**Kick-off: water-powered catapult kit**

We sell science toys online, and customers keep asking for something a child can build and then play with. I want a wooden tabletop catapult kit, worked by water pressure from the child's own hand. It is for ages eight and up. Plan for 20,000 kits a year.

**Play**
- Throws popcorn or a marshmallow, up to 6 g, at least half a metre with a 20 N thumb push. It must stand a 30 N push.
- Can be aimed in any direction on the table, and at two elevations at least 15 degrees apart that stay put during a throw.
- The child can change something about the throw besides the aim, and compare results.
- The same push visibly works at least three other mechanisms of different kinds.
- Children will grab moving parts. That must not break the toy.

**Size**
- Foot on the table within 200 x 200 mm, and no more than 650 mm high at any point of a throw. It must not tip over.
- Built mass under 700 g.

**Building**
- Wood glue and tap water only: no tools, no batteries.
- A mistake in the main structure must be reversible. "We glued it wrong" is a return we can avoid.

**Shipping**
- Everything fits inside a carton of 330 x 220 x 60 mm and survives parcel handling without moulded trays.
- We must be able to post a single replacement piece rather than a new kit.

**Safety**
- EN 71-1 and ASTM F963 for the age group. Indoor use.

It is a middle-priced gift. Cost matters, but the wood should look clean enough to photograph well. It connects to nothing outside the kit. Processes and suppliers are open.

## Design

**Getting a throw out of a thumb**

The hard number is half a metre from a 20 N push. I use two identical 6 ml syringes joined by a hose: one size to buy, water-tight as bought, and cheap. The bore is 13 mm, so the piston area is 133 mm². I allow 5 N for friction in the two pistons. That leaves 15 N at the lift, and 25 N when the child pushes with 30 N. The stroke is 45 mm, which moves 133 x 45 = 6 ml.

The obvious layout pins the lift syringe straight to a short lever on the arm. Spreading 45 mm over a 68 degree swing (1.19 rad) gives a 38 mm lever, so a cup at 200 mm moves 5.3 times as fast as the piston. I estimate 170 mm/s at the piston, limited by the 2 mm nozzles. The cup then does 0.9 m/s and the load lands about 0.3 m away. That is too short. A shorter lever would swing the cup faster, but it would use only part of the stroke and start the arm from a standstill.

So the syringe lifts a carriage, and the arm rides on it. For the first half of the stroke the arm rests on a roller while the carriage gathers speed. Then the arm's tail, 25 mm behind the axle, meets a fixed block under the frame's top and rolls round its 9 mm nose. The arm turns 2.3 to 3.5 degrees per millimetre, so the cup moves 8 to 12 times as fast as the lift. At 170 mm/s that is about 2 m/s at the fastest point, in mid-swing. There the cup is about 0.43 m up and moves 38 degrees above level. The load flies for about 0.45 s, which gives roughly 0.7 m, backward over the frame.

Torque is ample. At the fastest ratio, 0.061 rad/mm, 15 N gives 15 / 0.061 = 246 N mm. Holding up 6 g at 200 mm takes 12 N mm, and the arm itself about as much again. Speed costs little: load, cup and arm then hold about 0.025 J, and 15 N over the 15 mm since first touch gives 0.23 J.

The carriage slides on two 5 mm maple rods, 56 mm between centres, through two plates with 53 mm between them. The syringe pushes 39.5 mm ahead of the tilt axle's line and the arm's axle sits at 40 mm, so the force of a throw hardly cocks the carriage. At the top, the carriage meets the cheeks of the trip block, and the hand plunger still has 3 mm left for a bubble or a short fill. At the bottom, the lift piston meets the end of its barrel. The plunger's thumb disc sits between the carriage's bottom plate and two jaws, shut in by a wooden key, so pulling the hand plunger brings the carriage down again.

The arm is two 15 mm strips pinned together, bound with elastic. Three more holes at 17.5 mm pitch move the cup from 200 out to 252.5 mm, which gives the child something to compare. The third hole lies over the roller, so there the pin goes in from below and its head becomes the rest.

**Aiming without losing the setting**

The pedestal turns on a 30 mm dowel glued into a 175 mm square MDF board. An O-ring on top holds it down and adds a little drag. The frame tilts on a 106 mm cross dowel between two seats cut into the pedestal's sides, 20 degrees apart. A second dowel, with a bead for a grip, locks it at either seat. A friction clamp would give any angle, but it could creep while a child is pushing. Two holes cannot.

For tipping I take the 600 g total, of which the board is 205 g. If the other 395 g all sat 60 mm ahead of the swivel, the centre of gravity would lie 395 x 60 / 600 = 40 mm out, against 87 mm to the board's edge.

**Three things to watch**

The carriage's travel works everything else. On the near side an 11-tooth pinion of module 4 climbs a fixed rack and turns 45 / 22 rad = 117 degrees. An 11:7 pair on the far side turns a propeller 184 degrees. Four links make a scissor between frame and carriage. A long link rocks a large wheel, and a second link from it bobs a mast that ends in a 20 mm ball. The large wheel's teeth mesh with nothing; they are there for looks.

Children will hold the propeller. Without a slip, 25 N at the pinion's 22 mm radius puts 0.55 N m into a 5 mm dowel that bears about 0.4. So each shaft has one wheel glued and one pushed on dry in a 4.9 mm hole, meant to slip at about 0.2 N m. With the propeller held, the pushed-on 11-tooth wheel gives way first, since its shaft carries 11/7 of the propeller's torque.

**Wood, grain and fits**

All flat pieces but the board are 3 mm plywood. A laser would char the pale edges that the photographs need, and a cutting die would have to be bought before the shapes are settled. I rout them, nested, which asks for small corner reliefs in every slot. A kit becomes five cards of 300 x 200 mm, with the pieces held on tabs. The cards protect the pieces in the post, and any piece can be cut alone as a spare. Pins, shafts and rods are sawn dowel, the ball and the bead are turned, and only the two blocks in the throwing path need milling.

Three-ply is much weaker across its face grain, so the grain runs across the machine in the frame's floor and top and in the carriage's plates, and lengthwise in the frame's sides, arm, links and propeller. At 25 N the frame's top, spanning 72 mm, sees 25 x 72 / 4 = 450 N mm. Beside the trip block's opening about 37 mm of width remains, so the stress is 450 / (37 x 9 / 6) = 8 MPa.

The arm works harder. 25 N on a 25 mm tail gives 625 N mm at the axle. At the longest setting the first pin hole is exposed in a single strip, 9.6 mm of wood, with about 540 N mm on it: 540 / (9.6 x 9 / 6) = 38 MPa. The blow as the tail lands comes on top. This is the piece I would break first in a test.

Pedestal, frame and carriage push together in slots 0.05 mm under the plywood's thickness, so they come apart again. Stretched O-rings keep the frame's sides home. The one glued slot, for the arm's pivot block, has 0.2 mm of play. So has the slot in each plunger holder that takes the carriage's bottom plate, but the plate grips the holder in a tight slot of its own. Pivots are 5 mm dowels in 5.4 mm holes, with small O-rings as collars in place of clips or screws.

The trip block, the brackets and the holders go into the frame in the same way. Three of the dry joints need more than a tight slot. The carriage's sides hold its bottom plate in slots that reach 44 mm ahead of the tilt axle's line, past the syringe's push at 39.5 mm. If they ended at 22 mm, 25 x 17.5 = 440 N mm would tip the plate out. An arm held at the end of its swing, 54.5 degrees from square to the rods, drives the carriage's sides forward with 25 x tan 54.5° = 35 N. The arm's axle lies 67.5 mm above the middle of the bottom plate, and the top plate's middle only 56 mm, so the sides are driven off the top plate with 35 x 67.5 / 56 = 42 N. Two plywood keys, pushed down through that plate into the sides, take this force and pull out again. Behind the arm's axle the sides also hook over the plate, which could lift off a plain notch. The same arm pushes the trip block back as well as up, along a line that meets the frame's top 20.7 mm behind the block's tenon. A 6 mm shoulder would let the tenon be levered out, so the shoulder is 21.5 mm long.

**Hose and order of building**

A 3 x 5 mm PVC hose is stretched over the lift syringe's Luer tip, passes through the floor, and is clamped there by two O-rings. It drops in front of the pedestal and curves round to the hand syringe.

The child builds the pedestal, then the frame, and pins them together. The filled lift syringe goes in next, with its end of the hose, then the carriage round arm and roller, with the two keys in its top plate, then the plunger's key and the guide rods. Gears, links and propeller follow. Last, the hose is bled and joined to the hand syringe. Pulling the plunger's key frees the syringe again.

**Against the memo**

- Throw of 0.5 m with 6 g at 20 N: about 0.7 m estimated with the frame back, and about 0.55 m when it is tilted forward; to be tested at both.
- 30 N push: to be tested, the arm at its longest first, once its 38 MPa and the blow are set against the plywood's strength.
- Any direction: met, but the hand syringe must be carried round with its hose.
- Two elevations: met, 20 degrees apart and pinned.
- A changeable throw: met, four arm lengths.
- Three other mechanisms: met, with gears, a scissor, and a crank with its mast.
- Grabbed parts: not shown. The propeller's drive should slip, but a held scissor, wheel or mast takes the lift's full push, and a pull on the pinned frame bends the floor's tail across its grain. Both have to be worked out, then tested.
- Foot: met, 175 x 175 mm.
- Height: met, about 510 mm, and 560 mm with the longest arm.
- Tipping: met standing still, by the estimate above; the jolt of a throw is to be tested.
- Mass: met on the 600 g estimate; to be weighed.
- Glue and water only: met as drawn, with every joint pushed, tied or glued; whether hands alone can press them home is open.
- Reversible structure: met. Pedestal, frame and carriage are pushed together without glue. Glue is left for the swivel's dowel, the arm's pivot block and small pieces such as wheels and pin heads. Whether the dry joints hold at 25 N on the lift, and whether a child can press them home, has to be tested.
- Carton: met. The cards are 300 x 200 and 15 mm thick, and the 31 mm cup on top, beside the 9 mm board, makes 46 mm. Parcel handling is to be tested.
- Single spares: not shown. Any piece can be cut alone, but its slots are set to its batch's plywood. Each kit has to be marked with its batch's thickness, and spares matched to it.
- EN 71-1 and ASTM F963: missed. A finger in the rack itself meets the full 25 N, so before release a guard must keep fingers out of the mesh of rack and pinion. A cover on the near side alone would leave the mesh open from above and from inside the frame. The guard has to ride with the carriage and close the wedges above and below the pinion. How it passes the rack's holders without making a new place to crush a finger has to be worked out. The scissor and the gap under the trip block close with the same push and need the same study. The rest is to be tested. Sharp points are blunted and the mast ends in a ball.
- Cost: not costed; parts and labour have to be priced before release. Routing takes an estimated 7 minutes a kit, about 2,300 machine hours a year.

I accept some weaknesses. Play of 0.4 mm in the arm's 15 mm bore lets the cup wander about 5 mm to either side, and more at the longer settings. The 11:7 pair has a contact ratio of only 1.18, less when its shafts are pushed apart. The tilt pin's far end is bare in play, so the pin can slide out if the toy is carried on its side. A spare O-ring, not yet among the kit's pieces, goes on that end for carrying, and comes off before the pin is pulled. The rack's guard isn't one of them: the model still lacks it, and needs it before release.

design.py (build123d, millimetres) builds the pieces and their assembly, and ends with product, the parts list, where each made piece names the folder of its shop programs. Its other words: bodies: what moves as one, the first standing still; joins: how the copies of a body hold; joints: a tree, each at 0 in the pose drawn; after: joints that move first; holds_by: the pair that keeps a setting, or hand, or load; stops: copies that meet at the end of a range; loops: pins that close a linkage; couples: gears, screws, belts and cables; followers: pushed along until they touch; cables: drawn only; order: each copy with the way it comes from, and how far; show: about six seconds of the product at work; comes_out: pulls right out; tube: a soft hose that may be pinched shut; in_place: wound, tied or threaded where it sits; yearly: how many are made in a year; spec: the ratings, loads, sizes and flows of such a product; turn: leaves its place by turning; drives: what moves each axis; tools: tool points with their payload. Part 1 of 2:

FILE: design.py
"""Hydraulic a plywood catapult kit, worked by two syringes and a hose."""
from math import acos, asin, atan2, cos, degrees, dist, pi, radians, sin, tan

from build123d import *


# ---- Stock and fits
PLY = 3
DOWEL = 5
GLUED_HOLE = 5.1
RUNNING_HOLE = 5.4
PUSH_HOLE = 4.9  # for a wheel that is pushed on dry: it slips at about 0.2 N m, half of what its dowel bears
SLOT_PLAY = 0.1  # on each side in a glued slot and in the plunger holders' slots for their plate, and at the ends of a dry one
DRY_FIT = -0.025  # the same in a slot that grips without glue; PLY is set to each batch's measured thickness
GAP = 0.2  # between layers that turn on each other
CORNER = 0.8  # inside corners and slot reliefs are routed, not die-cut
RELIEF_INSET = 0.5
POINT = 0.8  # the radius that blunts a sharp point
OPEN = 30  # how far an open slot is drawn past the edge
HEAD_D = 14
SHORT_PIN, SCISSOR_PIN, LONG_PIN, CRANK_AXLE = 13, 20, 30, 50
CROSS_DOWEL, PROPELLER_SHAFT, GUIDE_ROD, MAST_LENGTH = 106, 125, 225, 260
# The plywood's face grain, by the piece's own axis: along the span of the plates that the lift bends, and along the slender pieces. The others lie either way.
GRAIN = {"Frame floor": "Y", "Frame top": "Y", "Carriage bottom": "Y", "Carriage top": "Y", "Rack side": "Y", "Mast side": "Y",
         "Lower strip": "X", "Upper strip": "X", "Propeller": "X", "Short link": "X", "Long link": "X"}

# ---- O-rings: they seal nothing, but are stretched over dowels and tabs as collars
RING_BORE, RING_CORD, LARGE_CORD = 4, 2, 3
RING_BITE = 0.25  # how far a ring is flattened on what it grips
RING_FREE = RING_CORD / 2 + GAP  # from a face that turns to the middle of its ring
RING_HOME = RING_CORD / 2 - RING_BITE  # the same where the ring is pushed home
LARGE_HOME = LARGE_CORD / 2 - 0.4

# ---- Board and pedestal: x forward, z up; a corner is (x, z, radius)
BOARD, BOARD_T = 175, 9
BOARD_TURN = 7.5  # how far the board is turned on the swivel, in degrees
DISC_TEETH, DISC_TIP, DISC_ROOT = 20, 53, 46.5
DISC_TOOTH = (10, 6.5)  # wide at root and tip
DISC_TOP = BOARD_T + PLY
DECK_R, DECK_Z = 46, 23.5  # the top disc
DECK_LAP = 36  # radius at which the connectors are halved into the top disc
CONNECTOR_TENON = (30, 40)
PEDESTAL_Y = 23
LONG_CONNECTOR = (14, 49, 38.5, 13)  # inner end, outer end, top, corner radius
SHORT_CONNECTOR = (PEDESTAL_Y, 47, 37, 11)
PIVOT = (14.5, 63.5)  # the tilt axle
PEDESTAL_HUMP = [(-13, 73, 3), (-21, 81, 6), (-31, 81, 6), (-37, 75, 3)]  # for the forward pin hole; it guides the tail
PEDESTAL_BACK = [(-48, 76, 8), (-59, 76, 4), (-62, 70, 3), (-54, 63, 1), (-57, 59, 1), (-67, 58, 3), (-68, 51, 3),
                 (-62, 45, 6), (-58, 44, 1), (-58, 37, 1), (-67, 34, 3), (-67, 27, 3), (-56, 24, 1), (-53, DISC_TOP, 0)]
PEDESTAL_FRONT = [(36, DISC_TOP, 0), (40, 26, 0), (49, 42, 30), (50, 56, 1), (37, 65, 1)]
PEDESTAL_WINDOW = [(-40, 44, 4), (-35, 39, 3), (-21, 38, 2), (-16, 41, 2), (-14, 52, 3), (-31, 61, 2), (-37, 54, 12)]
SEAT_BACK, SEAT_FRONT, SEAT_CROWN = 21, 15, 25  # the seats that the frame's floor meets at each end of the tilt
SPARE_TILT_HOLE = (-61, 53)  # under the tail the pin props the frame at 2.5 degrees in this hole, at 8 in the back hole

# ---- Frame: u forward, w up, from the tilt axle
FRAME_LEAN, TILT_RANGE = 16, 20
FRAME_Y = 39
FRAME_IN = FRAME_Y - PLY
FRAME_BACK = [(40.5, 220.5), (32, 226.5), (24, 232.5), (14, 237), (2, 238.5), (-10, 236.5), (-26, 227), (-35, 215), (-44, 197), (-53, 172),
              (-59, 146), (-61, 120), (-58, 80), (-50, 42), (-37, 9), (-24, -7.5), (-2, -17), (20, -13), (32, 4), (31, 23),
              (12, 54), (-4, 78), (-6, 91), (-1, 104)]
FRAME_HOLLOW = [FRAME_BACK[-1], (-10, 111.5), (-17, 122), (-23, 150), (-21, 177), (-14, 195), (3, 208.5), (20, 214), (29, 220.5)]
FLOOR_W, TOP_W = 10, 222.5
FLOOR_BACK, FLOOR_WING, FLOOR_FRONT, FLOOR_Y = -16, 23, 56, 47
FLOOR_TAB, FLOOR_TAB_Y = 16, 45
GROOVE_R = 1.2  # for the large O-ring
TAIL_END, TAIL_Y = -125, PEDESTAL_Y - PLY - 0.5
TILT_PIN_AT = (-58, FLOOR_W + PLY + DOWEL / 2 + GAP)  # close above the tail: it locks the frame on the back seats
FORWARD_PIN_AT = (-42, FLOOR_W - DOWEL / 2 - GAP)  # close under the tail: it locks the frame on the front seats
TILT_PIN_END, TILT_PIN_PULL = -62, 90
BEAD_D, BEAD_FLAT = 16, 6
TOP_BACK, TOP_FRONT, TOP_NOTCH, TOP_NOTCH_Y = -20, 34, 20, 19
TOP_SCALLOP = [(-27, 0), (-17, 17), (TOP_BACK, 34)]  # two of them make the back edge
TOP_TAB, TOP_TAB_OUT = (-9, 5), 2
TRIP_FRONT, TRIP_WIDTH = 13.5, 26
# The cheeks beside the channel meet the carriage's top: they end the lift before the tail is pinched.
TRIP_BACK, TRIP_H, TRIP_NOSE, TAIL_WAY = -17, 21.7, 9, 18
TRIP_SHOULDER = 21.5  # it bears under the frame's top, as far back as a held arm pushes, so that the dry tenon isn't levered out
TIES, TIE_FIRST, TIE_STEP = 3, (-20, 211), (-12.5, -24.5)
TIE_CENTRE, TIE_TIP, TIE_ROOT, TIE_Y, TIE_LUG = 10, 48, 41, 44, 18
TIE_TEETH, TIE_PITCH, TIE_TOOTH = 7, 22, (10, 6)
TIE_LAP, TIE_WINDOW = 7, 23
BRACKET_LAP = 49
CRANK_BRACKET_Y = (16, 40)
CRANK_BRACKET = [(41, 16), (45, 26), (56, 30.5), (67, 26), (70, 15), (64, 4), (54, -1), (46, -8)]
CRANK_BRACKET_HEEL = [(43, -7), (42, 5)]
SCISSOR_BRACKET = [(39, 15), (41, 27), (49, 31), (58, 26), (62, 12), (58, 0), (48, -9)]
SCISSOR_BRACKET_HEEL = [(46, -8), (44, 6)]

# ---- Lift: u forward, w along the rods, from the tilt axle
ROD_LEAN = 20
LIFT_DOWN, LIFT_UP = 32, 13  # the stroke, from where the carriage stands
RESERVE = 3  # stroke that the hand plunger has left at the top, for a bubble or a short fill
ROD_U, ROD_Y, ROD_FOOT = 34, 28, 2.5
CARRIAGE_IN = 40
CARRIAGE_Y = CARRIAGE_IN + PLY
BOTTOM_W, LID_W, PLATE_FRONT = 127, 183, 63
BOTTOM_WING = [(12, 46), (42, 50), (77, 45)]
LID_WING = [(20, 49), (48, 52), (84, 45)]
BOTTOM_LAP = 44  # past the lift syringe, so that its push can't tip the dry plate out
LID_BAY = 28  # the arm's tail swings into it and stops on its edge
# Two keys, pushed down through the carriage's top into its sides, keep a held arm from driving the sides off that plate.
KEY_U, KEY_FOOT, KEY_TOP, KEY_WIDTH = 53, 177, 194, 10
ARM_AXLE, ARM_LUG = (40, 196), 10
LINK_LUG_AT, LINK_LUG, CARRIAGE_KEEL = (47, 115.5), 9, 119
ROLLER_AT, ROLLER_D, ROLLER_LENGTH = (100.5, 176.5), 20, 25
SCALLOPS = [[(76, BOTTOM_W), (84, 132), (80.5, 138), (73, 140)],
            [(73, 140), (84.5, 141), (90, 146), (86.5, 152), (78, 155)],
            [(78, 155), (95.5, 154.5), (102, 160), (99.5, 166), (92, 169)],
            [(92, 169), (102.5, 167.5), (109.5, 176), (106.5, 183), (100, LID_W + PLY)]]
LID_HOOK = LID_W + PLY + 6  # top of the sides' hooks over the carriage's top, which could lift off a plain notch
CARRIAGE_BACK = [(16, LID_HOOK), (14, 182), (6.5, 168), (1, 153), (2.5, 137), (11, CARRIAGE_KEEL)]
HOLDER_Y, HOLDER_FOOT = 4.8, 112  # the gap takes the plunger's ribs at their full width, and keys them
HOLDER_NOSE = [(44, HOLDER_FOOT), (58, 119), (63, 128), (58, 134)]
HOLDER_BACK, HOLDER_LAP, HOLDER_HOOK = 23, 54, 42
HOLDER_JAW, JAW_PLAY = 45.7, 0.4  # the thumb disc pushes on the carriage's bottom, and pulls on the jaws under it
# The lock is a solid key, pushed dry through both holders behind the thumb disc; pulled out, it frees the syringe.
LOCK_U, LOCK_WIDTH, LOCK_GRIP = 28.2, 7, 13
LOCK_END, LOCK_TIP = -20, 10  # across the machine

# ---- Rack, gears and propeller
PRESSURE_ANGLE, ADDENDUM, BACKLASH = 25, 0.8, 0.5
RACK_MODULE, PINION_TEETH = 4, 11
GEAR_MODULE, WHEEL_TEETH, SMALL_TEETH = 3.5, 11, 7
GEAR_SHIFT, SMALL_ADDENDUM, GEAR_DEDENDUM = 0.25, 0.9, 1.2  # contact ratio 1.18, and 1.09 with both shafts pushed apart in their holes
PINION_AT = (10, 153.5)
PINION_R = RACK_MODULE * PINION_TEETH / 2
PROPELLER_AT = (PINION_AT[0] + GEAR_MODULE * (WHEEL_TEETH + SMALL_TEETH) / 2, PINION_AT[1])
RACK_Y, PROPELLER_Y, GEAR_Y = -52, -68, CARRIAGE_Y + 0.5
RACK_GAPS = range(-4, 3)  # counted from the tooth that is in mesh
RACK_ENDS, RACK_HEAD_U, RACK_FOOT_U = (91, 212), -25, (-36, -12)
RACK_BELLY = [(RACK_HEAD_U, 199), (-33, 189), (-40, 175), (-45, 150), (-42, 122), (RACK_FOOT_U[0], 107)]
RACK_HOLES, RACK_HOLE_D = [(-28, 176), (-34, 159), (-36, 141), (-33, 123)], 5.5
RACK_HOLDERS = [(-39, 102.5), (-29, 200)]
RACK_HOLDER_LENGTH, RACK_HOLDER_FINGER, RACK_HOLDER_Y = 37, 26, -57
RACK_HOLDER_LAP, RACK_HOLDER_TENON = 14, (10, 24)
PROPELLER_ANGLE, PROPELLER_HUB, BLADE_TIP = 104.5, 9.5, (92, 0)
BLADE_FRONT = [(7, 6.5), (15, 6), (31, 10.5), (47, 12.5), (62, 12), (77, 9), (86, 5), BLADE_TIP]
BLADE_BACK = [BLADE_TIP, (81, 0), (68, 0), (48, -4.5), (28, -5.5), (14, -4.5), (7, -6.5)]

# ---- Scissor, crank and mast
LINK_EYE, LINK_WIDTH, SHORT_LINK, LONG_LINK = 17, 9, 68.5, 94
SCISSOR_FOOT = (49.5, 19)
CRANK_AT, CRANK_THROW = (62, 14), 27
CRANK_TEETH, CRANK_TIP, CRANK_ROOT, CRANK_TOOTH = 14, 38, 30.5, (8.5, 4.5)
CRANK_WINDOWS, CRANK_WINDOW = 4, [(19.5, -13.5), (24, 0), (19.5, 13.5), (10, 0)]
SPACER_D, LINK_SPACER = 12, 12
CRANK_SPACER = 10
BALL_D, BALL_HOLE_DEPTH, BALL_FLAT = 20, 10, 4
MAST_LEAN, MAST_U, MAST_Y = 23, -23, 50
MAST_PEG, MAST_BLOCK, PEG_HOLE = 75, 30, 8  # the peg above the mast's foot; its block; the peg above the block's foot
MAST_GUIDES, GUIDE_D, GUIDE_TENON, GUIDE_IN = (27, 146), 18, 11, 2

# ---- Arm: along it, from its axle
ARM_WIDTH, PIVOT_BLOCK = 15, (25, 10)
ARM_TAIL = 25
BLOCK_TENON = (12, 5)  # it sets the block in the lower strip, and so the tail's length
BLOCK_MITRE = 35  # the pivot block's back end, cut to clear the carriage's top
LOWER_END, UPPER_START, UPPER_END = 122, 22, 210
CUP_AT, SPARE_CUP_HOLE = 200, 186
ARM_PIN_AT, ARM_HOLE_PITCH, ARM_HOLES = 32.5, 17.5, 4  # the third hole lies over the roller: there the pin goes in from below, and its head is the rest
ELASTIC_AT, ELASTIC_CORD = 118, 1.6
CUP_FLOOR_R, CUP_MOUTH_R, CUP_H, CUP_WALL = 22, 29, 31, 0.4  # a stock 2 oz portion cup
CUP_STEP = (27, 25.5, 1.3)  # the stacking ledge: radius, height, width
CUP_RIM_R = 31.5

# ---- Syringe: a stock 6 ml one, whose scale is 45 long; z from the barrel's shoulder toward the flange
BARREL_D, BORE, BARREL_LENGTH, BARREL_END = 15, 13, 62, 2
CONE, LUER_LENGTH = 3, 9
LUER_D, LUER_TAPER, NOZZLE_BORE = 4, 0.06, 2  # Luer slip, ISO 80369-7
FLANGE = (27, 17, 1.5)
FLANGE_END = 9  # the width of its two flat ends
BEAD_BORE, BEAD_AT = 12.4, 59.5  # the bead that keeps the piston in; neither piston reaches it
PISTON_LENGTH, PISTON_NOSE, PLUNGER_LENGTH, THUMB_D, THUMB_T = 8, 2, 80, 15, 2
RIB, RIB_WIDTH, NECK_WIDTH = 1.2, 12, 8.5
NECK = (50, 75)  # where the ribs are waisted, from the piston's face
SYRINGE_AT = (39.5, 13)  # the lift syringe, its cone seated in the frame's floor
HAND_SYRINGE_AT, HAND_HEADING = (-25, -76), 167  # the hand syringe lies on the board, its flange over the edge
# The hose is stretched over the whole of each Luer tip. The lift's end passes through the floor, and two O-rings under it clamp the hose and keep the barrel down.
HOSE_D, HOSE_BORE, CUFF_D, CUFF_HOLE = 5, 3, 5.9, 6.2
CUFF = (3.5, 16)  # where the stretched end begins and ends, from the barrel's shoulder
HOSE_WAY = [("pedestal", (61, -6, 48), (0.1, -0.35, -1)), ("pedestal", (57, -33, 27), (-0.45, -1, -0.4)), ("base", (27, -68, 20), (-0.75, -0.7, -0.1))]


# ---- Plane geometry
def polar(r, angle, centre=(0, 0)):
    return centre[0] + r * cos(radians(angle)), centre[1] + r * sin(radians(angle))


def turned(point, angle, centre=(0, 0)):
    return polar(dist(point, (0, 0)), heading((0, 0), point) + angle, centre)


def heading(a, b):
    return degrees(atan2(b[1] - a[1], b[0] - a[0]))


def knee(a, from_a, b, from_b, side):
    """Where two links from a and b meet: left (1) or right (-1) of the line from a to b."""
    span = dist(a, b)
    return polar(from_a, heading(a, b) + side * degrees(acos((from_a**2 + span**2 - from_b**2) / (2 * from_a * span))), a)


def tail_on(spot, height):
    """The arm's angle when that spot behind the axle lies so far above the arm's middle line."""
    return heading(spot, ARM_AXLE) + degrees(asin(height / dist(spot, ARM_AXLE)))


def mirrored(points):
    return [(p[0], -p[1], *p[2:]) for p in reversed(points)]


# ---- Sizes that follow from those above
REAR_KNEE = knee(SCISSOR_FOOT, SHORT_LINK, LINK_LUG_AT, SHORT_LINK, 1)
FRONT_KNEE = knee(SCISSOR_FOOT, SHORT_LINK, LINK_LUG_AT, SHORT_LINK, -1)
DRIVE_PIN = knee(CRANK_AT, CRANK_THROW, LINK_LUG_AT, LONG_LINK, -1)
CRANK_ANGLE = heading(CRANK_AT, DRIVE_PIN)
MAST_PIN = polar(CRANK_THROW, CRANK_ANGLE + 180, CRANK_AT)
PIN_BY_MAST = turned(MAST_PIN, ROD_LEAN - MAST_LEAN)
PEG_W = PIN_BY_MAST[1] + (LONG_LINK**2 - (PIN_BY_MAST[0] - MAST_U) ** 2) ** 0.5
PEG = turned((MAST_U, PEG_W), MAST_LEAN - ROD_LEAN)
SKEW = ROD_LEAN - FRAME_LEAN
INNER_LINK_Y = -CARRIAGE_Y - GAP - PLY
OUTER_LINK_Y = INNER_LINK_Y - GAP - PLY
CRANK_Y = CRANK_BRACKET_Y[1] + PLY + CRANK_SPACER + GAP
LONG_LINK_Y = CRANK_Y + PLY + GAP
ARM_UNDER = PIVOT_BLOCK[1] / 2
TRIP_W = TOP_W - TRIP_H
NOSE_AT = (TRIP_FRONT - TRIP_NOSE, TRIP_W + TRIP_NOSE)
ARM_ANGLE = tail_on(turned(NOSE_AT, -SKEW), ARM_UNDER + PLY + TRIP_NOSE)  # above the carriage's top, its tail under the trip block
ARM_STOP = tail_on((LID_BAY, LID_W + PLY), ARM_UNDER) - ARM_ANGLE  # 4 degrees past the nose's last push, and short of upright, so that the arm falls back
ARM_REST = heading(ARM_AXLE, ROLLER_AT) + degrees(asin((ROLLER_D / 2 - ARM_UNDER) / dist(ARM_AXLE, ROLLER_AT))) - ARM_ANGLE
NOZZLE_END = CONE + LUER_LENGTH
LIFT_FILL, HAND_FILL = BARREL_END + LIFT_DOWN, BARREL_END + LIFT_UP + RESERVE


# ---- Sketches
def outline(*runs):
    """A closed outline. A run is a point, three points of an arc, or more points of a curve; straight lines join the runs."""
    runs = [run if isinstance(run, list) else [run] for run in runs]
    with BuildSketch() as sketch:
        with BuildLine():
            for run, following in zip(runs, runs[1:] + runs[:1]):
                if len(run) == 3:
                    ThreePointArc(*run)
                elif len(run) > 3:
                    Spline(*run)
                if dist(run[-1], following[0]) > 1e-6:
                    Line(run[-1], following[0])
        make_face()
    return sketch.sketch


def rounded(corners):
    """The runs of a polygon whose corners are (x, y, radius)."""
    runs = []
    for before, (x, y, r), after in zip(corners[-1:] + corners, corners, corners[1:] + corners[:1]):
        a, b = heading((x, y), before), heading((x, y), after)
        half = ((b - a + 180) % 360 - 180) / 2
        leg, crown = r / tan(radians(abs(half))), r / sin(radians(abs(half))) - r
        runs.append([polar(leg, a, (x, y)), polar(crown, a + half, (x, y)), polar(leg, b, (x, y))] if r else (x, y))
    return runs


def routed(sketch):
    """The sketch with the cutter's radius in its inside corners, and its sharp points blunted."""
    face = sketch.face()
    edges = face.outer_wire().order_edges()
    turns = [(b @ 0, (a % 1).cross(b % 0).dot(face.normal_at()), (a % 1).dot(b % 0)) for a, b in zip(edges, edges[1:] + edges[:1])]
    inside = [at for at, left, _ in turns if left < -0.1]
    sharp = [at for at, left, onward in turns if left > 0 and onward < -0.4]
    for radius, corners in ((CORNER, inside), (POINT, sharp)):
        if corners:
            face = face.fillet_2d(radius, [face.vertices().sort_by_distance(corner)[0] for corner in corners])
    return face


def slot(x0, x1, y0, y1):
    """A slot or mortise, its corners relieved so that a square edge seats in it."""
    wide, high = abs(x1 - x0), abs(y1 - y0)
    with BuildSketch() as sketch:
        with Locations(((x0 + x1) / 2, (y0 + y1) / 2)):
            Rectangle(wide, high)
            with GridLocations(wide - 2 * RELIEF_INSET, high - 2 * RELIEF_INSET, 2, 2):
                Circle(CORNER)
    return sketch.sketch


def ply_slot(x0, x1, y, play=SLOT_PLAY):
    """The slot for a plate that lies from y to y + PLY."""
    return slot(x0, x1, y - play, y + PLY + play)


def dry_slot(x0, x1, y):
    return ply_slot(x0, x1, y, DRY_FIT)


def mortise(x0, x1, y, play=SLOT_PLAY):
    return ply_slot(x0 - SLOT_PLAY, x1 + SLOT_PLAY, y, play)


def cogs(angles, tip, root, widths, centre=(0, 0)):
    """Corners of plain cogs that mesh with nothing."""
    foot, top = degrees(asin(widths[0] / 2 / root)), degrees(asin(widths[1] / 2 / tip))
    return [(*polar(r, angle + off, centre), radius) for angle in angles
            for r, off, radius in ((root, -foot, 1), (tip, -top, 1.5), (tip, top, 1.5), (root, foot, 1))]


def gear_outline(module, teeth, addendum=ADDENDUM, dedendum=1, shift=0):
    """Involute teeth, the first on +x; their heights and the profile shift are in modules."""
    pitch, slope = module * teeth / 2, tan(radians(PRESSURE_ANGLE))
    base, tip, root = pitch * cos(radians(PRESSURE_ANGLE)), pitch + (addendum + shift) * module, pitch - (dedendum - shift) * module
    flank = [base + (tip - base) * share for share in (0, 0.1, 0.3, 0.6, 1)]

    def involute(r):
        return tan(acos(base / r)) - acos(base / r)

    def half(r):
        return degrees((pi / 2 + 2 * shift * slope) / teeth - BACKLASH / 4 / pitch + involute(pitch) - involute(r))

    runs = []
    for angle in (360 * k / teeth for k in range(teeth)):
        runs += [polar(root, angle - half(base)), [polar(r, angle - half(r)) for r in flank],
                 [polar(r, angle + half(r)) for r in reversed(flank)], polar(root, angle + half(base))]
    return routed(outline(*runs))


def plate(shape, cuts=(), running=(), glued=(), pushed=()):
    """A plywood piece: its outline, less its slots and windows, with its drilled holes."""
    with BuildPart() as piece:
        with BuildSketch():
            add(shape)
            for cut in cuts:
                add(cut, mode=Mode.SUBTRACT)
        extrude(amount=PLY, dir=(0, 0, 1))
        for places, diameter in ((running, RUNNING_HOLE), (glued, GLUED_HOLE), (pushed, PUSH_HOLE)):
            if places:
                with Locations(*places):
                    Hole(diameter / 2)
    return piece.part


# ---- Board and pedestal
def make_board():
    with BuildPart() as board:
        with BuildSketch():
            Rectangle(BOARD, BOARD)
        extrude(amount=BOARD_T)
        Hole(GLUED_HOLE / 2)
    return board.part


def make_toothed_disc():
    angles = [(k + 0.5) * 360 / DISC_TEETH for k in range(DISC_TEETH)]
    mortises = [Rot(0, 0, a) * mortise(*CONNECTOR_TENON, -PLY / 2, DRY_FIT) for a in range(0, 360, 90)]
    return plate(outline(*rounded(cogs(angles, DISC_TIP, DISC_ROOT, DISC_TOOTH))), mortises, running=[(0, 0)])


def make_top_disc():
    with BuildSketch() as disc:
        Circle(DECK_R)
    for_connectors = [Rot(0, 0, a) * dry_slot(DECK_LAP, DECK_R + OPEN, -PLY / 2) for a in range(0, 360, 90)]
    for_sides = [dry_slot(-DECK_R - OPEN, 0, y) for y in (-PEDESTAL_Y, PEDESTAL_Y - PLY)]
    return plate(disc.sketch, for_connectors + for_sides, running=[(0, 0)])


def connector(inner, outer, top, radius):
    foot = BOARD_T + GAP
    shape = outline(*rounded([(inner, foot, 0), (outer, foot, 0), (outer, top, radius), (inner, top, radius)]))
    shoulders = [slot(inner - OPEN, CONNECTOR_TENON[0], 0, DISC_TOP), slot(CONNECTOR_TENON[1], outer + OPEN, 0, DISC_TOP)]
    return plate(shape, shoulders + [dry_slot(inner - OPEN, DECK_LAP, DECK_Z)])


def make_long_connector():
    return connector(*LONG_CONNECTOR)


def make_short_connector():
    return connector(*SHORT_CONNECTOR)


def make_pedestal_side():
    forward = FRAME_LEAN - TILT_RANGE
    seats = [(*turned((SEAT_FRONT, FLOOR_W), forward, PIVOT), 1),
             (*polar(FLOOR_W / cos(radians(TILT_RANGE / 2)), 90 + FRAME_LEAN - TILT_RANGE / 2, PIVOT), SEAT_CROWN),
             (*turned((-SEAT_BACK, FLOOR_W), FRAME_LEAN, PIVOT), 1)]
    cuts = [outline(*rounded(PEDESTAL_WINDOW)), dry_slot(0, DECK_R + OPEN, DECK_Z)]
    return plate(outline(*rounded(PEDESTAL_FRONT + seats + PEDESTAL_HUMP + PEDESTAL_BACK)), cuts,
                 running=[PIVOT, turned(TILT_PIN_AT, FRAME_LEAN, PIVOT), turned(FORWARD_PIN_AT, forward, PIVOT), SPARE_TILT_HOLE])


# ---- Frame
def tie_places():
    return [(TIE_FIRST[0] + k * TIE_STEP[0], TIE_FIRST[1] + k * TIE_STEP[1]) for k in range(TIES)]


def frame_side(own_mortises):
    cuts = [mortise(-FLOOR_TAB / 2, FLOOR_TAB / 2, FLOOR_W, DRY_FIT), dry_slot(FLOOR_WING - SLOT_PLAY, FLOOR_FRONT, FLOOR_W), mortise(*TOP_TAB, TOP_W, DRY_FIT)]
    cuts += [dry_slot(u - TIE_LUG - OPEN, u - TIE_LAP, w) for u, w in tie_places()]
    return plate(routed(outline(FRAME_BACK, FRAME_HOLLOW)), cuts + own_mortises, running=[(0, 0)])


def make_rack_side():
    return frame_side([Rot(0, 0, SKEW) * mortise(u + RACK_HOLDER_TENON[0], u + RACK_HOLDER_TENON[1], w, DRY_FIT) for u, w in RACK_HOLDERS])


def make_mast_side():
    return frame_side([Rot(0, 0, MAST_LEAN - FRAME_LEAN) * mortise(MAST_U - GUIDE_TENON / 2, MAST_U + GUIDE_TENON / 2, w, DRY_FIT) for w in MAST_GUIDES])


def make_frame_floor():
    groove, neck = FRAME_Y + LARGE_HOME + GAP, FLOOR_TAB / 2
    half = [(TAIL_END + 3, TAIL_Y, 8), (FLOOR_BACK, TAIL_Y, 2), (FLOOR_BACK, FRAME_IN, 1), (-neck, FRAME_IN, 0), (-neck, FLOOR_TAB_Y, 1), (neck, FLOOR_TAB_Y, 1),
            (neck, FRAME_IN, 0), (FLOOR_WING, FRAME_IN, 0), (FLOOR_WING, FLOOR_Y, 3), (FLOOR_FRONT, FLOOR_Y, 1)]
    rod_u, nozzle_u = (u / cos(radians(SKEW)) - (FLOOR_W + PLY / 2) * tan(radians(SKEW)) for u in (ROD_U, SYRINGE_AT[0]))
    with BuildSketch() as openings:
        for side in (1, -1):
            with Locations(*[(u, side * (FRAME_IN + RELIEF_INSET)) for u in (-neck - RELIEF_INSET, neck + RELIEF_INSET, FLOOR_WING - RELIEF_INSET)]):
                Circle(CORNER)
            with Locations(*[(u, side * groove) for u in (-neck, neck)]):
                Circle(GROOVE_R)
        with Locations((nozzle_u, 0)):
            Circle(CUFF_HOLE / 2)
    for_brackets = [dry_slot(BRACKET_LAP, FLOOR_FRONT + OPEN, y) for y in (-CARRIAGE_Y, *CRANK_BRACKET_Y)]
    return plate(outline(*rounded([(TAIL_END, 0, 50)] + half + mirrored(half))), [openings.sketch] + for_brackets, running=[(rod_u, ROD_Y), (rod_u, -ROD_Y)])


def make_frame_top():
    out = FRAME_Y + TOP_TAB_OUT
    half = [(TOP_BACK, out, 0), (TOP_FRONT, out, 0), (TOP_FRONT, TOP_NOTCH_Y, 2), (TOP_NOTCH, TOP_NOTCH_Y - 4, 7)]
    shape = routed(outline(TOP_SCALLOP, *rounded(half + mirrored(half)), mirrored(TOP_SCALLOP)))
    shoulders = [slot(u0, u1, side * FRAME_IN, side * (out + OPEN)) for side in (1, -1)
                 for u0, u1 in ((TOP_BACK - OPEN, TOP_TAB[0]), (TOP_TAB[1], TOP_FRONT + OPEN))]
    for_block = slot(TRIP_BACK + TRIP_SHOULDER - DRY_FIT, TRIP_FRONT + DRY_FIT, -TRIP_WIDTH / 2 - SLOT_PLAY, TRIP_WIDTH / 2 + SLOT_PLAY)
    rod_u = ROD_U / cos(radians(SKEW)) - (TOP_W + PLY / 2) * tan(radians(SKEW))
    return plate(shape, shoulders + [for_block], running=[(rod_u, ROD_Y), (rod_u, -ROD_Y)])


def trip_section():
    """The block's cheeks, from the channel's floor; their feet lie square to the rods."""
    feet = [(u, round((LID_W + PLY + LIFT_UP) / cos(radians(SKEW)) + u * tan(radians(SKEW)) - TRIP_W, 2)) for u in (TRIP_BACK, TRIP_FRONT)]
    tenon = TRIP_BACK + TRIP_SHOULDER
    return feet + [(TRIP_FRONT, TRIP_H + PLY), (tenon, TRIP_H + PLY), (tenon, TRIP_H), (TRIP_BACK, TRIP_H)]


def make_trip_block():
    nose = [polar(TRIP_NOSE, angle, (NOSE_AT[0], TRIP_NOSE)) for angle in (270, 315, 360)]
    channel = outline((-OPEN, 0), nose, (OPEN, TRIP_NOSE), (OPEN, -OPEN), (-OPEN, -OPEN))
    with BuildPart() as block:
        with BuildSketch():
            Polygon(*trip_section(), align=None)
        extrude(amount=TRIP_WIDTH)
        with BuildSketch(Plane.XY.offset(TRIP_WIDTH / 2)):
            add(channel)
        extrude(amount=TAIL_WAY / 2, both=True, mode=Mode.SUBTRACT)
    return block.part


def make_tie():
    teeth = cogs([180 + (k - TIE_TEETH // 2) * TIE_PITCH for k in range(TIE_TEETH)], TIE_TIP, TIE_ROOT, TIE_TOOTH, (-TIE_CENTRE, 0))
    half = [(-TIE_CENTRE - TIE_WINDOW, TIE_WINDOW, TIE_WINDOW - 1), (0, TIE_WINDOW, 1), (0, TIE_Y, 1), (-TIE_LUG, TIE_Y, 1.5)]
    return plate(outline(*rounded(half + teeth + mirrored(half))), [dry_slot(-TIE_LAP, OPEN, y) for y in (-FRAME_Y, FRAME_IN)])


def bracket(curve, heel, hole):
    return plate(routed(outline(curve, *heel)), [dry_slot(0, BRACKET_LAP, FLOOR_W)], running=[turned(hole, SKEW)])


def make_crank_bracket():
    return bracket(CRANK_BRACKET, CRANK_BRACKET_HEEL, CRANK_AT)


def make_scissor_bracket():
    return bracket(SCISSOR_BRACKET, SCISSOR_BRACKET_HEEL, SCISSOR_FOOT)


def make_rack():
    pitch_u, pitch = PINION_AT[0] - PINION_R, pi * RACK_MODULE
    tip, root, slope = pitch_u + ADDENDUM * RACK_MODULE, pitch_u - RACK_MODULE, tan(radians(PRESSURE_ANGLE))
    teeth = [(u, PINION_AT[1] + (k + 0.5) * pitch + side * (pitch / 4 + BACKLASH / 4 + (u - pitch_u) * slope), CORNER)
             for k in RACK_GAPS for u, side in ((tip, -1), (root, -1), (root, 1), (tip, 1))]
    teeth[0] = (RACK_FOOT_U[1], teeth[1][1] - (RACK_FOOT_U[1] - root) * slope, CORNER)
    front = [(RACK_FOOT_U[0], RACK_BELLY[-1][1], 0), (RACK_FOOT_U[0], RACK_ENDS[0], 6), (RACK_FOOT_U[1], RACK_ENDS[0], 3), *teeth,
             (tip, RACK_ENDS[1], 5), (RACK_HEAD_U, RACK_ENDS[1], 7), (RACK_HEAD_U, RACK_BELLY[0][1], 0)]
    with BuildSketch() as holes:
        with Locations(*RACK_HOLES):
            Circle(RACK_HOLE_D / 2)
    laps = [dry_slot(u - OPEN, u + RACK_HOLDER_LAP, w) for u, w in RACK_HOLDERS]
    return plate(routed(outline(*rounded(front)[1:-1], RACK_BELLY)), laps + [holes.sketch])


def make_rack_holder():
    inner = RACK_Y + PLY
    shape = outline(*rounded([(0, -FRAME_IN, 0), (0, RACK_HOLDER_Y, 5), (RACK_HOLDER_FINGER, RACK_HOLDER_Y, 2), (RACK_HOLDER_FINGER, inner + 1, CORNER),
                              (RACK_HOLDER_LENGTH, inner + 3, 2), (RACK_HOLDER_LENGTH, -FRAME_IN, 0)]))
    shoulders = [slot(-OPEN, RACK_HOLDER_TENON[0], -FRAME_Y, 0), slot(RACK_HOLDER_TENON[1], RACK_HOLDER_LENGTH + OPEN, -FRAME_Y, 0)]
    return plate(shape, shoulders + [dry_slot(RACK_HOLDER_LAP, RACK_HOLDER_LENGTH + OPEN, RACK_Y)])


def make_mast_guide():
    r, side, end = GUIDE_D / 2, FRAME_Y - MAST_Y, FRAME_IN - GUIDE_IN - MAST_Y
    shoulders = [slot(way * GUIDE_TENON / 2, way * OPEN, side, end - OPEN) for way in (1, -1)]
    return plate(outline((r, end), [(r, 0), (0, r), (-r, 0)], (-r, end)), shoulders, running=[(0, 0)])


# ---- Carriage
def key_slot(start, end):
    return slot(KEY_U - DRY_FIT, KEY_U + PLY + DRY_FIT, start, end)


def make_carriage_side():
    (lug_u, lug_w), (arm_u, arm_w) = LINK_LUG_AT, ARM_AXLE
    shape = outline((lug_u - LINK_LUG, CARRIAGE_KEEL), [polar(LINK_LUG, a, LINK_LUG_AT) for a in (180, 270, 360)], (lug_u + LINK_LUG, BOTTOM_W), *SCALLOPS,
                    (arm_u + ARM_LUG, LID_W + PLY), [polar(ARM_LUG, a, ARM_AXLE) for a in (0, 90, 180)], (arm_u - ARM_LUG, LID_HOOK), CARRIAGE_BACK)
    laps = [dry_slot(-OPEN, BOTTOM_LAP, BOTTOM_W), dry_slot(-OPEN, arm_u - ARM_LUG, LID_W), key_slot(KEY_FOOT, LID_W + PLY + OPEN)]
    return plate(routed(shape), laps, running=[PINION_AT, PROPELLER_AT, ARM_AXLE, ROLLER_AT, LINK_LUG_AT])


def carriage_plate(wing, lap, cuts):
    tip = [(wing[-1][0], CARRIAGE_IN + PLY / 2), (PLATE_FRONT, CARRIAGE_IN + PLY / 2)]
    for_sides = [dry_slot(lap, wing[-1][0] + OPEN, y) for y in (-CARRIAGE_Y, CARRIAGE_IN)]
    return plate(outline(wing, *tip, *mirrored(tip), mirrored(wing)), for_sides + cuts, running=[(ROD_U, ROD_Y), (ROD_U, -ROD_Y)])


def make_carriage_bottom():
    return carriage_plate(BOTTOM_WING, BOTTOM_LAP, [dry_slot(HOLDER_LAP, PLATE_FRONT + OPEN, y) for y in (-HOLDER_Y - PLY, HOLDER_Y)])


def make_carriage_top():
    with BuildSketch() as bay:
        RectangleRounded(2 * LID_BAY, TAIL_WAY, CORNER)
    half = KEY_WIDTH / 2 + SLOT_PLAY
    for_keys = [key_slot(middle - half, middle + half) for middle in (-CARRIAGE_IN - PLY / 2, CARRIAGE_IN + PLY / 2)]
    return carriage_plate(LID_WING, ARM_AXLE[0] - ARM_LUG, [bay.sketch] + for_keys)


def make_carriage_key():
    side, top = KEY_WIDTH / 2, KEY_TOP - KEY_FOOT
    return plate(outline(*rounded([(-side, 0, 1), (side, 0, 1), (side, top, 2), (-side, top, 2)])))


def make_plunger_holder():
    shape = outline((HOLDER_BACK, HOLDER_FOOT), HOLDER_NOSE, (HOLDER_HOOK, HOLDER_NOSE[-1][1]), (HOLDER_HOOK, BOTTOM_W + 1), (HOLDER_BACK, BOTTOM_W + 1))
    mouth = BOTTOM_W + PLY / 2
    jaw = slot(0, HOLDER_JAW, BOTTOM_W - THUMB_T - JAW_PLAY, mouth)
    for_lock = slot(LOCK_U - DRY_FIT, LOCK_U + PLY + DRY_FIT, BOTTOM_W - LOCK_WIDTH - 2 * SLOT_PLAY, mouth)
    return plate(shape, [ply_slot(0, HOLDER_LAP, BOTTOM_W + SLOT_PLAY), jaw, for_lock])


def make_plunger_lock():
    neck = -HOLDER_Y - PLY - CORNER
    return plate(outline(*rounded([(LOCK_END, 0, 2), (LOCK_END, -LOCK_GRIP, 4), (neck, -LOCK_GRIP, 2), (neck, -LOCK_WIDTH, CORNER),
                                   (LOCK_TIP, -LOCK_WIDTH, 2), (LOCK_TIP, 0, 2)])))


# ---- Gears, propeller and links
def make_pinion():
    return plate(gear_outline(RACK_MODULE, PINION_TEETH), glued=[(0, 0)])


def make_gear_wheel():
    return plate(gear_outline(GEAR_MODULE, WHEEL_TEETH, 1, GEAR_DEDENDUM, -GEAR_SHIFT), pushed=[(0, 0)])


def make_small_gear():
    return plate(gear_outline(GEAR_MODULE, SMALL_TEETH, SMALL_ADDENDUM, GEAR_DEDENDUM, GEAR_SHIFT), glued=[(0, 0)])


def make_propeller():
    runs = [BLADE_FRONT, BLADE_BACK, [BLADE_BACK[-1], (0, -PROPELLER_HUB), turned(BLADE_FRONT[0], 180)]]
    return plate(routed(outline(*runs, *[[turned(p, 180) for p in run] for run in runs])), pushed=[(0, 0)])


def make_crank_gear():
    a, outer, b, inner = CRANK_WINDOW
    window = outline([a, outer, b], [b, inner, a]).face()
    window = window.fillet_2d(3, window.vertices())
    windows = [Rot(0, 0, (k + 0.5) * 360 / CRANK_WINDOWS) * window for k in range(CRANK_WINDOWS)]
    teeth = cogs([k * 360 / CRANK_TEETH for k in range(CRANK_TEETH)], CRANK_TIP, CRANK_ROOT, CRANK_TOOTH)
    return plate(outline(*rounded(teeth)), windows, running=[(0, 0), (CRANK_THROW, 0), (-CRANK_THROW, 0)])


def link(length):
    eyes = [(0, 0), (length, 0)]
    with BuildSketch() as shape:
        with Locations(*eyes):
            Circle(LINK_EYE / 2)
        Rectangle(length, LINK_WIDTH, align=(Align.MIN, Align.CENTER))
        fillet(shape.vertices().filter_by(lambda v: abs(v.Y) > 1), 2)
    return plate(shape.sketch, running=eyes)


def make_short_link():
    return link(SHORT_LINK)


def make_long_link():
    return link(LONG_LINK)


def make_pin_head():
    with BuildSketch() as disc:
        Circle(HEAD_D / 2)
    return plate(disc.sketch, glued=[(0, 0)])


# ---- Arm
def strip(start, end, holes, cuts=()):
    corners = [(start, ARM_WIDTH / 2, 0.5), (end, ARM_WIDTH / 2, 0.5)]
    return plate(outline(*rounded(corners + mirrored(corners))), cuts, running=[(s, 0) for s in holes])


def make_lower_strip():
    with BuildSketch() as for_block:
        SlotOverall(*[size + 2 * SLOT_PLAY for size in BLOCK_TENON])
    return strip(-ARM_TAIL, LOWER_END, [ARM_PIN_AT + k * ARM_HOLE_PITCH for k in range(ARM_HOLES)], [for_block.sketch])


def make_upper_strip():
    return strip(UPPER_START, UPPER_END, [ARM_PIN_AT, SPARE_CUP_HOLE, CUP_AT])


def make_pivot_block():
    with BuildPart() as block:
        with BuildSketch():
            end, side = PIVOT_BLOCK[0] / 2, PIVOT_BLOCK[1] / 2
            Polygon((-end, -side), (end, -side), (end, side), (2 * side * tan(radians(BLOCK_MITRE)) - end, side), align=None)
        extrude(amount=ARM_WIDTH / 2, both=True)
        with BuildSketch(Plane.XZ.offset(side)):
            SlotOverall(*BLOCK_TENON)
        extrude(amount=PLY)
        Hole(RUNNING_HOLE / 2)
    return block.part


# ---- Dowels, rollers and balls
def rod(diameter, length, bore=0):
    with BuildPart() as piece:
        with BuildSketch():
            Circle(diameter / 2)
        extrude(amount=length)
        if bore:
            Hole(bore / 2)
    return piece.part


def make_short_pin():
    return rod(DOWEL, SHORT_PIN)


def make_scissor_pin():
    return rod(DOWEL, SCISSOR_PIN)


def make_long_pin():
    return rod(DOWEL, LONG_PIN)


def make_crank_axle():
    return rod(DOWEL, CRANK_AXLE)


def make_cross_dowel():
    return rod(DOWEL, CROSS_DOWEL)


def make_propeller_shaft():
    return rod(DOWEL, PROPELLER_SHAFT)


def make_guide_rod():
    return rod(DOWEL, GUIDE_ROD)


def make_mast():
    return rod(DOWEL, MAST_LENGTH)


def make_roller():
    return rod(ROLLER_D, ROLLER_LENGTH, GLUED_HOLE)


def make_crank_spacer():
    return rod(SPACER_D, CRANK_SPACER, RUNNING_HOLE)


def make_link_spacer():
    return rod(SPACER_D, LINK_SPACER, RUNNING_HOLE)


def make_mast_block():
    with BuildPart() as block:
        add(rod(SPACER_D, MAST_BLOCK, GLUED_HOLE))
        with BuildSketch(Plane.XZ):
            with Locations((0, PEG_HOLE)):
                Circle(GLUED_HOLE / 2)
        extrude(amount=SPACER_D, both=True, mode=Mode.SUBTRACT)
    return block.part


def ball_end(diameter, flat):
    """From a ball's middle to a flat of that diameter."""
    return (diameter**2 - flat**2) ** 0.5 / 2


def make_bead():
    with BuildPart() as bead:
        Sphere(BEAD_D / 2)
        split(bisect_by=Plane.XY.offset(ball_end(BEAD_D, BEAD_FLAT)), keep=Keep.BOTTOM)  # where it is parted off
        Hole(GLUED_HOLE / 2)
    return bead.part


def make_mast_ball():
    with BuildPart() as ball:
        Sphere(BALL_D / 2)
        split(bisect_by=Plane.XY.offset(ball_end(BALL_D, BALL_FLAT)), keep=Keep.BOTTOM)  # where it is parted off
        with BuildSketch(Plane.XY.offset(-BALL_D / 2)):
            Circle(GLUED_HOLE / 2)
        extrude(amount=BALL_HOLE_DEPTH, mode=Mode.SUBTRACT)
    return ball.part


# ---- Bought pieces
def make_cup():
    r, z, ledge = CUP_STEP
    curl = (CUP_RIM_R - CUP_MOUTH_R + CUP_WALL) / 2
    rim = (CUP_RIM_R - curl, CUP_H - curl)
    inside = [(0, CUP_WALL, 0), (CUP_FLOOR_R - CUP_WALL, CUP_WALL, 2), (r - CUP_WALL, z, 0), (r + ledge - CUP_WALL, z + ledge, 0)]
    outside = [(r + ledge, z + ledge - CUP_WALL / 2, 0), (r, z - CUP_WALL / 2, 0), (CUP_FLOOR_R, 0, 2.4), (0, 0, 0)]
    rolled = [[polar(curl, angle, rim) for angle in (180, 45, -90)], [polar(curl - CUP_WALL, angle, rim) for angle in (-90, 45, 180)]]
    runs = rounded(inside + outside)
    section = outline(*runs[:len(inside)], *rolled, *runs[len(inside):])
    with BuildPart() as cup:
        with BuildSketch(Plane.XZ):
            add(section)
        revolve(axis=Axis.Z)
        Hole(RUNNING_HOLE / 2)
    return cup.part


def ring_on(diameter):
    """A small O-ring, as stretched over something round."""
    with BuildPart() as ring:
        Torus((diameter + RING_CORD) / 2 - RING_BITE, RING_CORD / 2)
    return ring.part


def make_o_ring():
    return ring_on(DOWEL)


def make_hose_ring():
    return ring_on(CUFF_D)


def rubber_loop(long, wide, radius, cord):
    """A round cord stretched over something oblong; the sizes are those of its middle line."""
    with BuildSketch() as way:
        RectangleRounded(long, wide, radius)
    path = way.wire()
    with BuildPart() as loop:
        with BuildSketch(Plane(path @ 0, z_dir=path % 0)):
            Circle(cord / 2)
        sweep(path=path)
    return loop.part


def make_large_o_ring():
    return rubber_loop(FLOOR_TAB + LARGE_CORD - 2 * GROOVE_R, PLY + LARGE_CORD - 0.6, 2, LARGE_CORD)


def make_elastic():
    turn = rubber_loop(2 * PLY + ELASTIC_CORD - 0.2, ARM_WIDTH + ELASTIC_CORD - 0.2, 1.2, ELASTIC_CORD)
    with BuildPart() as elastic:  # two turns side by side, the twist left out
        with Locations((0, 0, 0), (0, 0, ELASTIC_CORD - 0.3)):
            add(turn)
    return elastic.part


def turned_part(profile):
    with BuildPart() as piece:
        with BuildSketch(Plane.XZ):
            Polygon(*profile, align=None)
        revolve(axis=Axis.Z)
    return piece.part


def luer_at(depth):
    """The Luer tip's radius, so far from the barrel's shoulder."""
    return (LUER_D + LUER_TAPER * (NOZZLE_END - depth)) / 2


def make_barrel():
    ear = [(-FLANGE[0] / 2, FLANGE_END / 2), (0, FLANGE[1] / 2), (FLANGE[0] / 2, FLANGE_END / 2)]
    flange = outline(ear, mirrored(ear))
    with BuildPart() as barrel:
        with BuildSketch(Plane.XY.offset(BARREL_LENGTH - FLANGE[2])):
            add(flange)
            fillet(vertices(), 2)
            Circle(BORE / 2, mode=Mode.SUBTRACT)
        extrude(amount=FLANGE[2], dir=(0, 0, 1))
        add(turned_part([(NOZZLE_BORE / 2, -NOZZLE_END), (LUER_D / 2, -NOZZLE_END), (luer_at(CONE), -CONE), (BARREL_D / 2, 0), (BARREL_D / 2, BARREL_LENGTH),
                         (BORE / 2, BARREL_LENGTH), (BORE / 2, BEAD_AT + 2), (BEAD_BORE / 2, BEAD_AT + 1), (BEAD_BORE / 2, BEAD_AT), (BORE / 2, BEAD_AT),
                         (BORE / 2, BARREL_END), (BORE / 2 - 1, BARREL_END), (NOZZLE_BORE / 2, 1 - CONE)]))
    return barrel.part


def make_hose_end():
    start, end = CUFF
    return turned_part([(luer_at(start), -start), (CUFF_D / 2, -start), (CUFF_D / 2, -NOZZLE_END), (HOSE_D / 2, -end), (HOSE_BORE / 2, -end), (LUER_D / 2, -NOZZLE_END)])


def make_piston():
    lip, waist = BORE / 2, BORE / 2 - 0.3
    return turned_part([(0, -PISTON_NOSE), (lip - 1.5, 0), (lip, 0), (lip, 2), (waist, 2.5), (waist, PISTON_LENGTH - 2.5), (lip, PISTON_LENGTH - 2),
                        (lip, PISTON_LENGTH), (0, PISTON_LENGTH)])


def make_plunger():
    with BuildPart() as plunger:
        for start, end, width in ((PISTON_LENGTH, NECK[0], RIB_WIDTH), (*NECK, NECK_WIDTH), (NECK[1], PLUNGER_LENGTH, RIB_WIDTH)):
            with BuildSketch(Plane.XY.offset(start)):
                Rectangle(width, RIB, rotation=45)
                Rectangle(width, RIB, rotation=-45)
            extrude(amount=end - start)
        for start, diameter in ((PISTON_LENGTH, RIB_WIDTH + 0.2), (PLUNGER_LENGTH - THUMB_T, THUMB_D)):
            with BuildSketch(Plane.XY.offset(start)):
                Circle(diameter / 2)
            extrude(amount=THUMB_T)
    return plunger.part


# ---- Places
TABLE = Location()
FRAME, RODS, MAST = (Pos(PIVOT[0], 0, PIVOT[1]) * Rot(0, -lean, 0) for lean in (FRAME_LEAN, ROD_LEAN, MAST_LEAN))
ARM = RODS * Pos(ARM_AXLE[0], 0, ARM_AXLE[1]) * Rot(0, -ARM_ANGLE, 0)
LIFT_SYRINGE = RODS * Pos(SYRINGE_AT[0], 0, SYRINGE_AT[1])
HAND_SYRINGE = Pos(*HAND_SYRINGE_AT, BOARD_T + BARREL_D / 2) * Rot(0, 0, HAND_HEADING) * Rot(0, 90, 0)


def upright(place, y, at=(0, 0), angle=0):
    """A plate that stands from y to y + PLY."""
    return place * Pos(at[0], y + PLY, at[1]) * Rot(0, -angle, 0) * Rot(90, 0, 0)


def across(place, at, y, way=1):
    """A round piece that starts at y and runs across the machine."""
    return place * Pos(at[0], y, at[1]) * Rot(-90 * way, 0, 0)


def between(a, b, y):
    return upright(RODS, y, a, heading(a, b))


def downward(place, at, z):
    return place * Pos(at, 0, z) * Rot(180, 0, 0)


# Each dowel: its copy, its body, where it starts, and how far along it its O-rings sit.
OUTSIDE_LONG_LINK = LONG_LINK_Y + 2 * PLY + GAP
OUTSIDE_SCISSOR = OUTER_LINK_Y - GAP - PLY
MIDDLE = CROSS_DOWEL / 2
TWO_LAYERS, THREE_LAYERS = 3 * PLY + 2 * GAP + RING_HOME, 4 * PLY + 3 * GAP + RING_HOME
ROD_RINGS = [(w - ROD_U * sin(radians(SKEW))) / cos(radians(SKEW)) - ROD_FOOT for w in (FLOOR_W - RING_HOME, TOP_W + PLY + RING_HOME)]
SHAFT_RINGS = [-CARRIAGE_Y - RING_FREE, GEAR_Y + PLY + RING_HOME]
CARRIAGE_RINGS = [MIDDLE - CARRIAGE_Y - RING_HOME, MIDDLE + CARRIAGE_Y + RING_HOME]
ARM_RINGS = [MIDDLE - ARM_WIDTH / 2 - RING_FREE, MIDDLE + ARM_WIDTH / 2 + RING_FREE]

DOWELS = {
    "Long pin-1": ("base", TABLE, [DECK_Z + PLY + RING_HOME]),  # swivel; its ring gives the drag
    "Long pin-2": ("carriage", across(RODS, LINK_LUG_AT, OUTSIDE_LONG_LINK, -1), [OUTSIDE_LONG_LINK - CARRIAGE_IN + RING_HOME]),  # drive link
    "Cross dowel-1": ("frame", across(FRAME, (0, 0), -MIDDLE), [MIDDLE - FRAME_Y - RING_HOME, MIDDLE + FRAME_Y + RING_HOME]),  # tilt axle
    "Cross dowel-2": ("tilt pin", across(FRAME, TILT_PIN_AT, TILT_PIN_END), []),
    "Cross dowel-3": ("carriage", across(RODS, ARM_AXLE, -MIDDLE), ARM_RINGS + CARRIAGE_RINGS),  # arm axle
    "Cross dowel-4": ("carriage", across(RODS, ROLLER_AT, -MIDDLE), CARRIAGE_RINGS),  # roller
    "Cross dowel-5": ("pinion", across(RODS, PINION_AT, RACK_Y), [y - RACK_Y for y in SHAFT_RINGS]),
    "Propeller shaft-1": ("propeller", across(RODS, PROPELLER_AT, PROPELLER_Y), [y - PROPELLER_Y for y in SHAFT_RINGS]),
    "Guide rod-1": ("frame", RODS * Pos(ROD_U, -ROD_Y, ROD_FOOT), ROD_RINGS),
    "Guide rod-2": ("frame", RODS * Pos(ROD_U, ROD_Y, ROD_FOOT), ROD_RINGS),
    "Crank axle-1": ("frame", across(RODS, CRANK_AT, LONG_LINK_Y + PLY, -1), [LONG_LINK_Y + PLY - CRANK_BRACKET_Y[0] + RING_HOME]),
    "Scissor pin-1": ("frame", across(RODS, SCISSOR_FOOT, OUTSIDE_SCISSOR), [THREE_LAYERS]),
    "Scissor pin-2": ("carriage", across(RODS, LINK_LUG_AT, OUTSIDE_SCISSOR), [THREE_LAYERS]),
    "Short pin-1": ("upper rear link", across(RODS, REAR_KNEE, -CARRIAGE_IN, -1), [TWO_LAYERS]),
    "Short pin-2": ("lower front link", across(RODS, FRONT_KNEE, -CARRIAGE_IN, -1), [TWO_LAYERS]),
    "Short pin-3": ("crank", across(RODS, DRIVE_PIN, OUTSIDE_LONG_LINK, -1), [TWO_LAYERS]),
    "Short pin-4": ("crank", across(RODS, MAST_PIN, OUTSIDE_LONG_LINK, -1), [TWO_LAYERS]),
    "Short pin-5": ("arm", downward(ARM, ARM_PIN_AT, ARM_UNDER + 3 * PLY), [3 * PLY + RING_HOME]),  # joins the strips
    "Short pin-6": ("arm", downward(ARM, CUP_AT, ARM_UNDER + 3 * PLY + CUP_WALL), [2 * PLY + CUP_WALL + RING_HOME]),  # holds the cup
    "Short pin-7": ("mast", across(RODS, PEG, MAST_Y + DOWEL / 2), [LONG_LINK_Y + PLY + RING_FREE - MAST_Y - DOWEL / 2]),  # the mast's peg
}
HEADED = ["Long pin-2", "Crank axle-1", "Scissor pin-1", "Scissor pin-2", *[f"Short pin-{n}" for n in range(1, 7)]]
UNDER_FLOOR = ROD_RINGS[0] + ROD_FOOT - (SYRINGE_AT[0] - ROD_U) * tan(radians(SKEW)) - SYRINGE_AT[1]
RINGS = [(name, place * Pos(0, 0, along)) for name, (_, place, places) in DOWELS.items() for along in places]


def places_of(piece):
    return [place for name, (_, place, _) in DOWELS.items() if name.startswith(piece)]


if __name__ == "__main__":
    long_connector, short_connector, pedestal_side = make_long_connector(), make_short_connector(), make_pedestal_side()
    tie, rack_holder, mast_guide, crank_bracket = make_tie(), make_rack_holder(), make_mast_guide(), make_crank_bracket()
    carriage_side, plunger_holder, short_link, long_link = make_carriage_side(), make_plunger_holder(), make_short_link(), make_long_link()
    short_pin, scissor_pin, long_pin, cross_dowel, guide_rod = make_short_pin(), make_scissor_pin(), make_long_pin(), make_cross_dowel(), make_guide_rod()
    pin_head, o_ring, large_o_ring = make_pin_head(), make_o_ring(), make_large_o_ring()
    barrel, piston, plunger = make_barrel(), make_piston(), make_plunger()
    hose_end, hose_ring = make_hose_end(), make_hose_ring()
    carriage_key = make_carriage_key()
    pistons = [LIFT_SYRINGE * Pos(0, 0, LIFT_FILL), HAND_SYRINGE * Pos(0, 0, HAND_FILL)]
    assembly = Compound(children=[
        Rot(0, 0, BOARD_TURN) * make_board(),  # Board-1
        Pos(0, 0, BOARD_T) * make_toothed_disc(),  # Toothed disc-1
        Pos(0, 0, DECK_Z) * make_top_disc(),  # Top disc-1
        *[upright(Rot(0, 0, a), -PLY / 2) * long_connector for a in (0, 180)],  # Long connector
        *[upright(Rot(0, 0, a), -PLY / 2) * short_connector for a in (90, 270)],  # Short connector
        *[upright(TABLE, y) * pedestal_side for y in (-PEDESTAL_Y, PEDESTAL_Y - PLY)],  # Pedestal side
        across(FRAME, TILT_PIN_AT, TILT_PIN_END + ball_end(BEAD_D, GLUED_HOLE)) * make_bead(),  # Bead-1
        upright(FRAME, -FRAME_Y) * make_rack_side(),  # Rack side-1
        upright(FRAME, FRAME_IN) * make_mast_side(),  # Mast side-1
        FRAME * Pos(0, 0, FLOOR_W) * make_frame_floor(),  # Frame floor-1
        FRAME * Pos(0, 0, TOP_W) * make_frame_top(),  # Frame top-1
        across(FRAME, (0, TRIP_W), TRIP_WIDTH / 2, -1) * make_trip_block(),  # Trip block-1
        *[FRAME * Pos(u, 0, w) * tie for u, w in tie_places()],  # Tie
        *[across(FRAME, (0, FLOOR_W + PLY / 2), way * (FRAME_Y + LARGE_HOME)) * large_o_ring for way in (-1, 1)],  # Large O-ring
        *[upright(FRAME, y) * crank_bracket for y in CRANK_BRACKET_Y],  # Crank bracket
        upright(FRAME, -CARRIAGE_Y) * make_scissor_bracket(),  # Scissor bracket-1
        across(RODS, CRANK_AT, CRANK_BRACKET_Y[1] + PLY) * make_crank_spacer(),  # Crank spacer-1
        upright(RODS, RACK_Y) * make_rack(),  # Rack-1
        *[RODS * Pos(u, 0, w) * rack_holder for u, w in RACK_HOLDERS],  # Rack holder
        *[MAST * Pos(MAST_U, MAST_Y, w) * mast_guide for w in MAST_GUIDES],  # Mast guide
        *[upright(RODS, y) * carriage_side for y in (-CARRIAGE_Y, CARRIAGE_IN)],  # Carriage side
        RODS * Pos(0, 0, BOTTOM_W) * make_carriage_bottom(),  # Carriage bottom-1
        RODS * Pos(0, 0, LID_W) * make_carriage_top(),  # Carriage top-1
        *[RODS * Pos(KEY_U, y, KEY_FOOT) * Plane.YZ.location * carriage_key for y in (-CARRIAGE_IN - PLY / 2, CARRIAGE_IN + PLY / 2)],  # Carriage key
        *[upright(RODS, y) * plunger_holder for y in (-HOLDER_Y - PLY, HOLDER_Y)],  # Plunger holder
        RODS * Pos(LOCK_U, 0, BOTTOM_W - SLOT_PLAY) * Plane.YZ.location * make_plunger_lock(),  # Plunger lock-1
        across(RODS, ROLLER_AT, -ROLLER_LENGTH / 2) * make_roller(),  # Roller-1
        across(RODS, LINK_LUG_AT, (CARRIAGE_Y + LONG_LINK_Y - LINK_SPACER) / 2) * make_link_spacer(),  # Link spacer-1
        upright(RODS, RACK_Y, PINION_AT) * make_pinion(),  # Pinion-1
        upright(RODS, GEAR_Y, PINION_AT) * make_gear_wheel(),  # Gear wheel-1
        upright(RODS, GEAR_Y, PROPELLER_AT) * make_small_gear(),  # Small gear-1
        upright(RODS, PROPELLER_Y, PROPELLER_AT, PROPELLER_ANGLE) * make_propeller(),  # Propeller-1
        between(SCISSOR_FOOT, REAR_KNEE, INNER_LINK_Y) * short_link,  # Short link-1
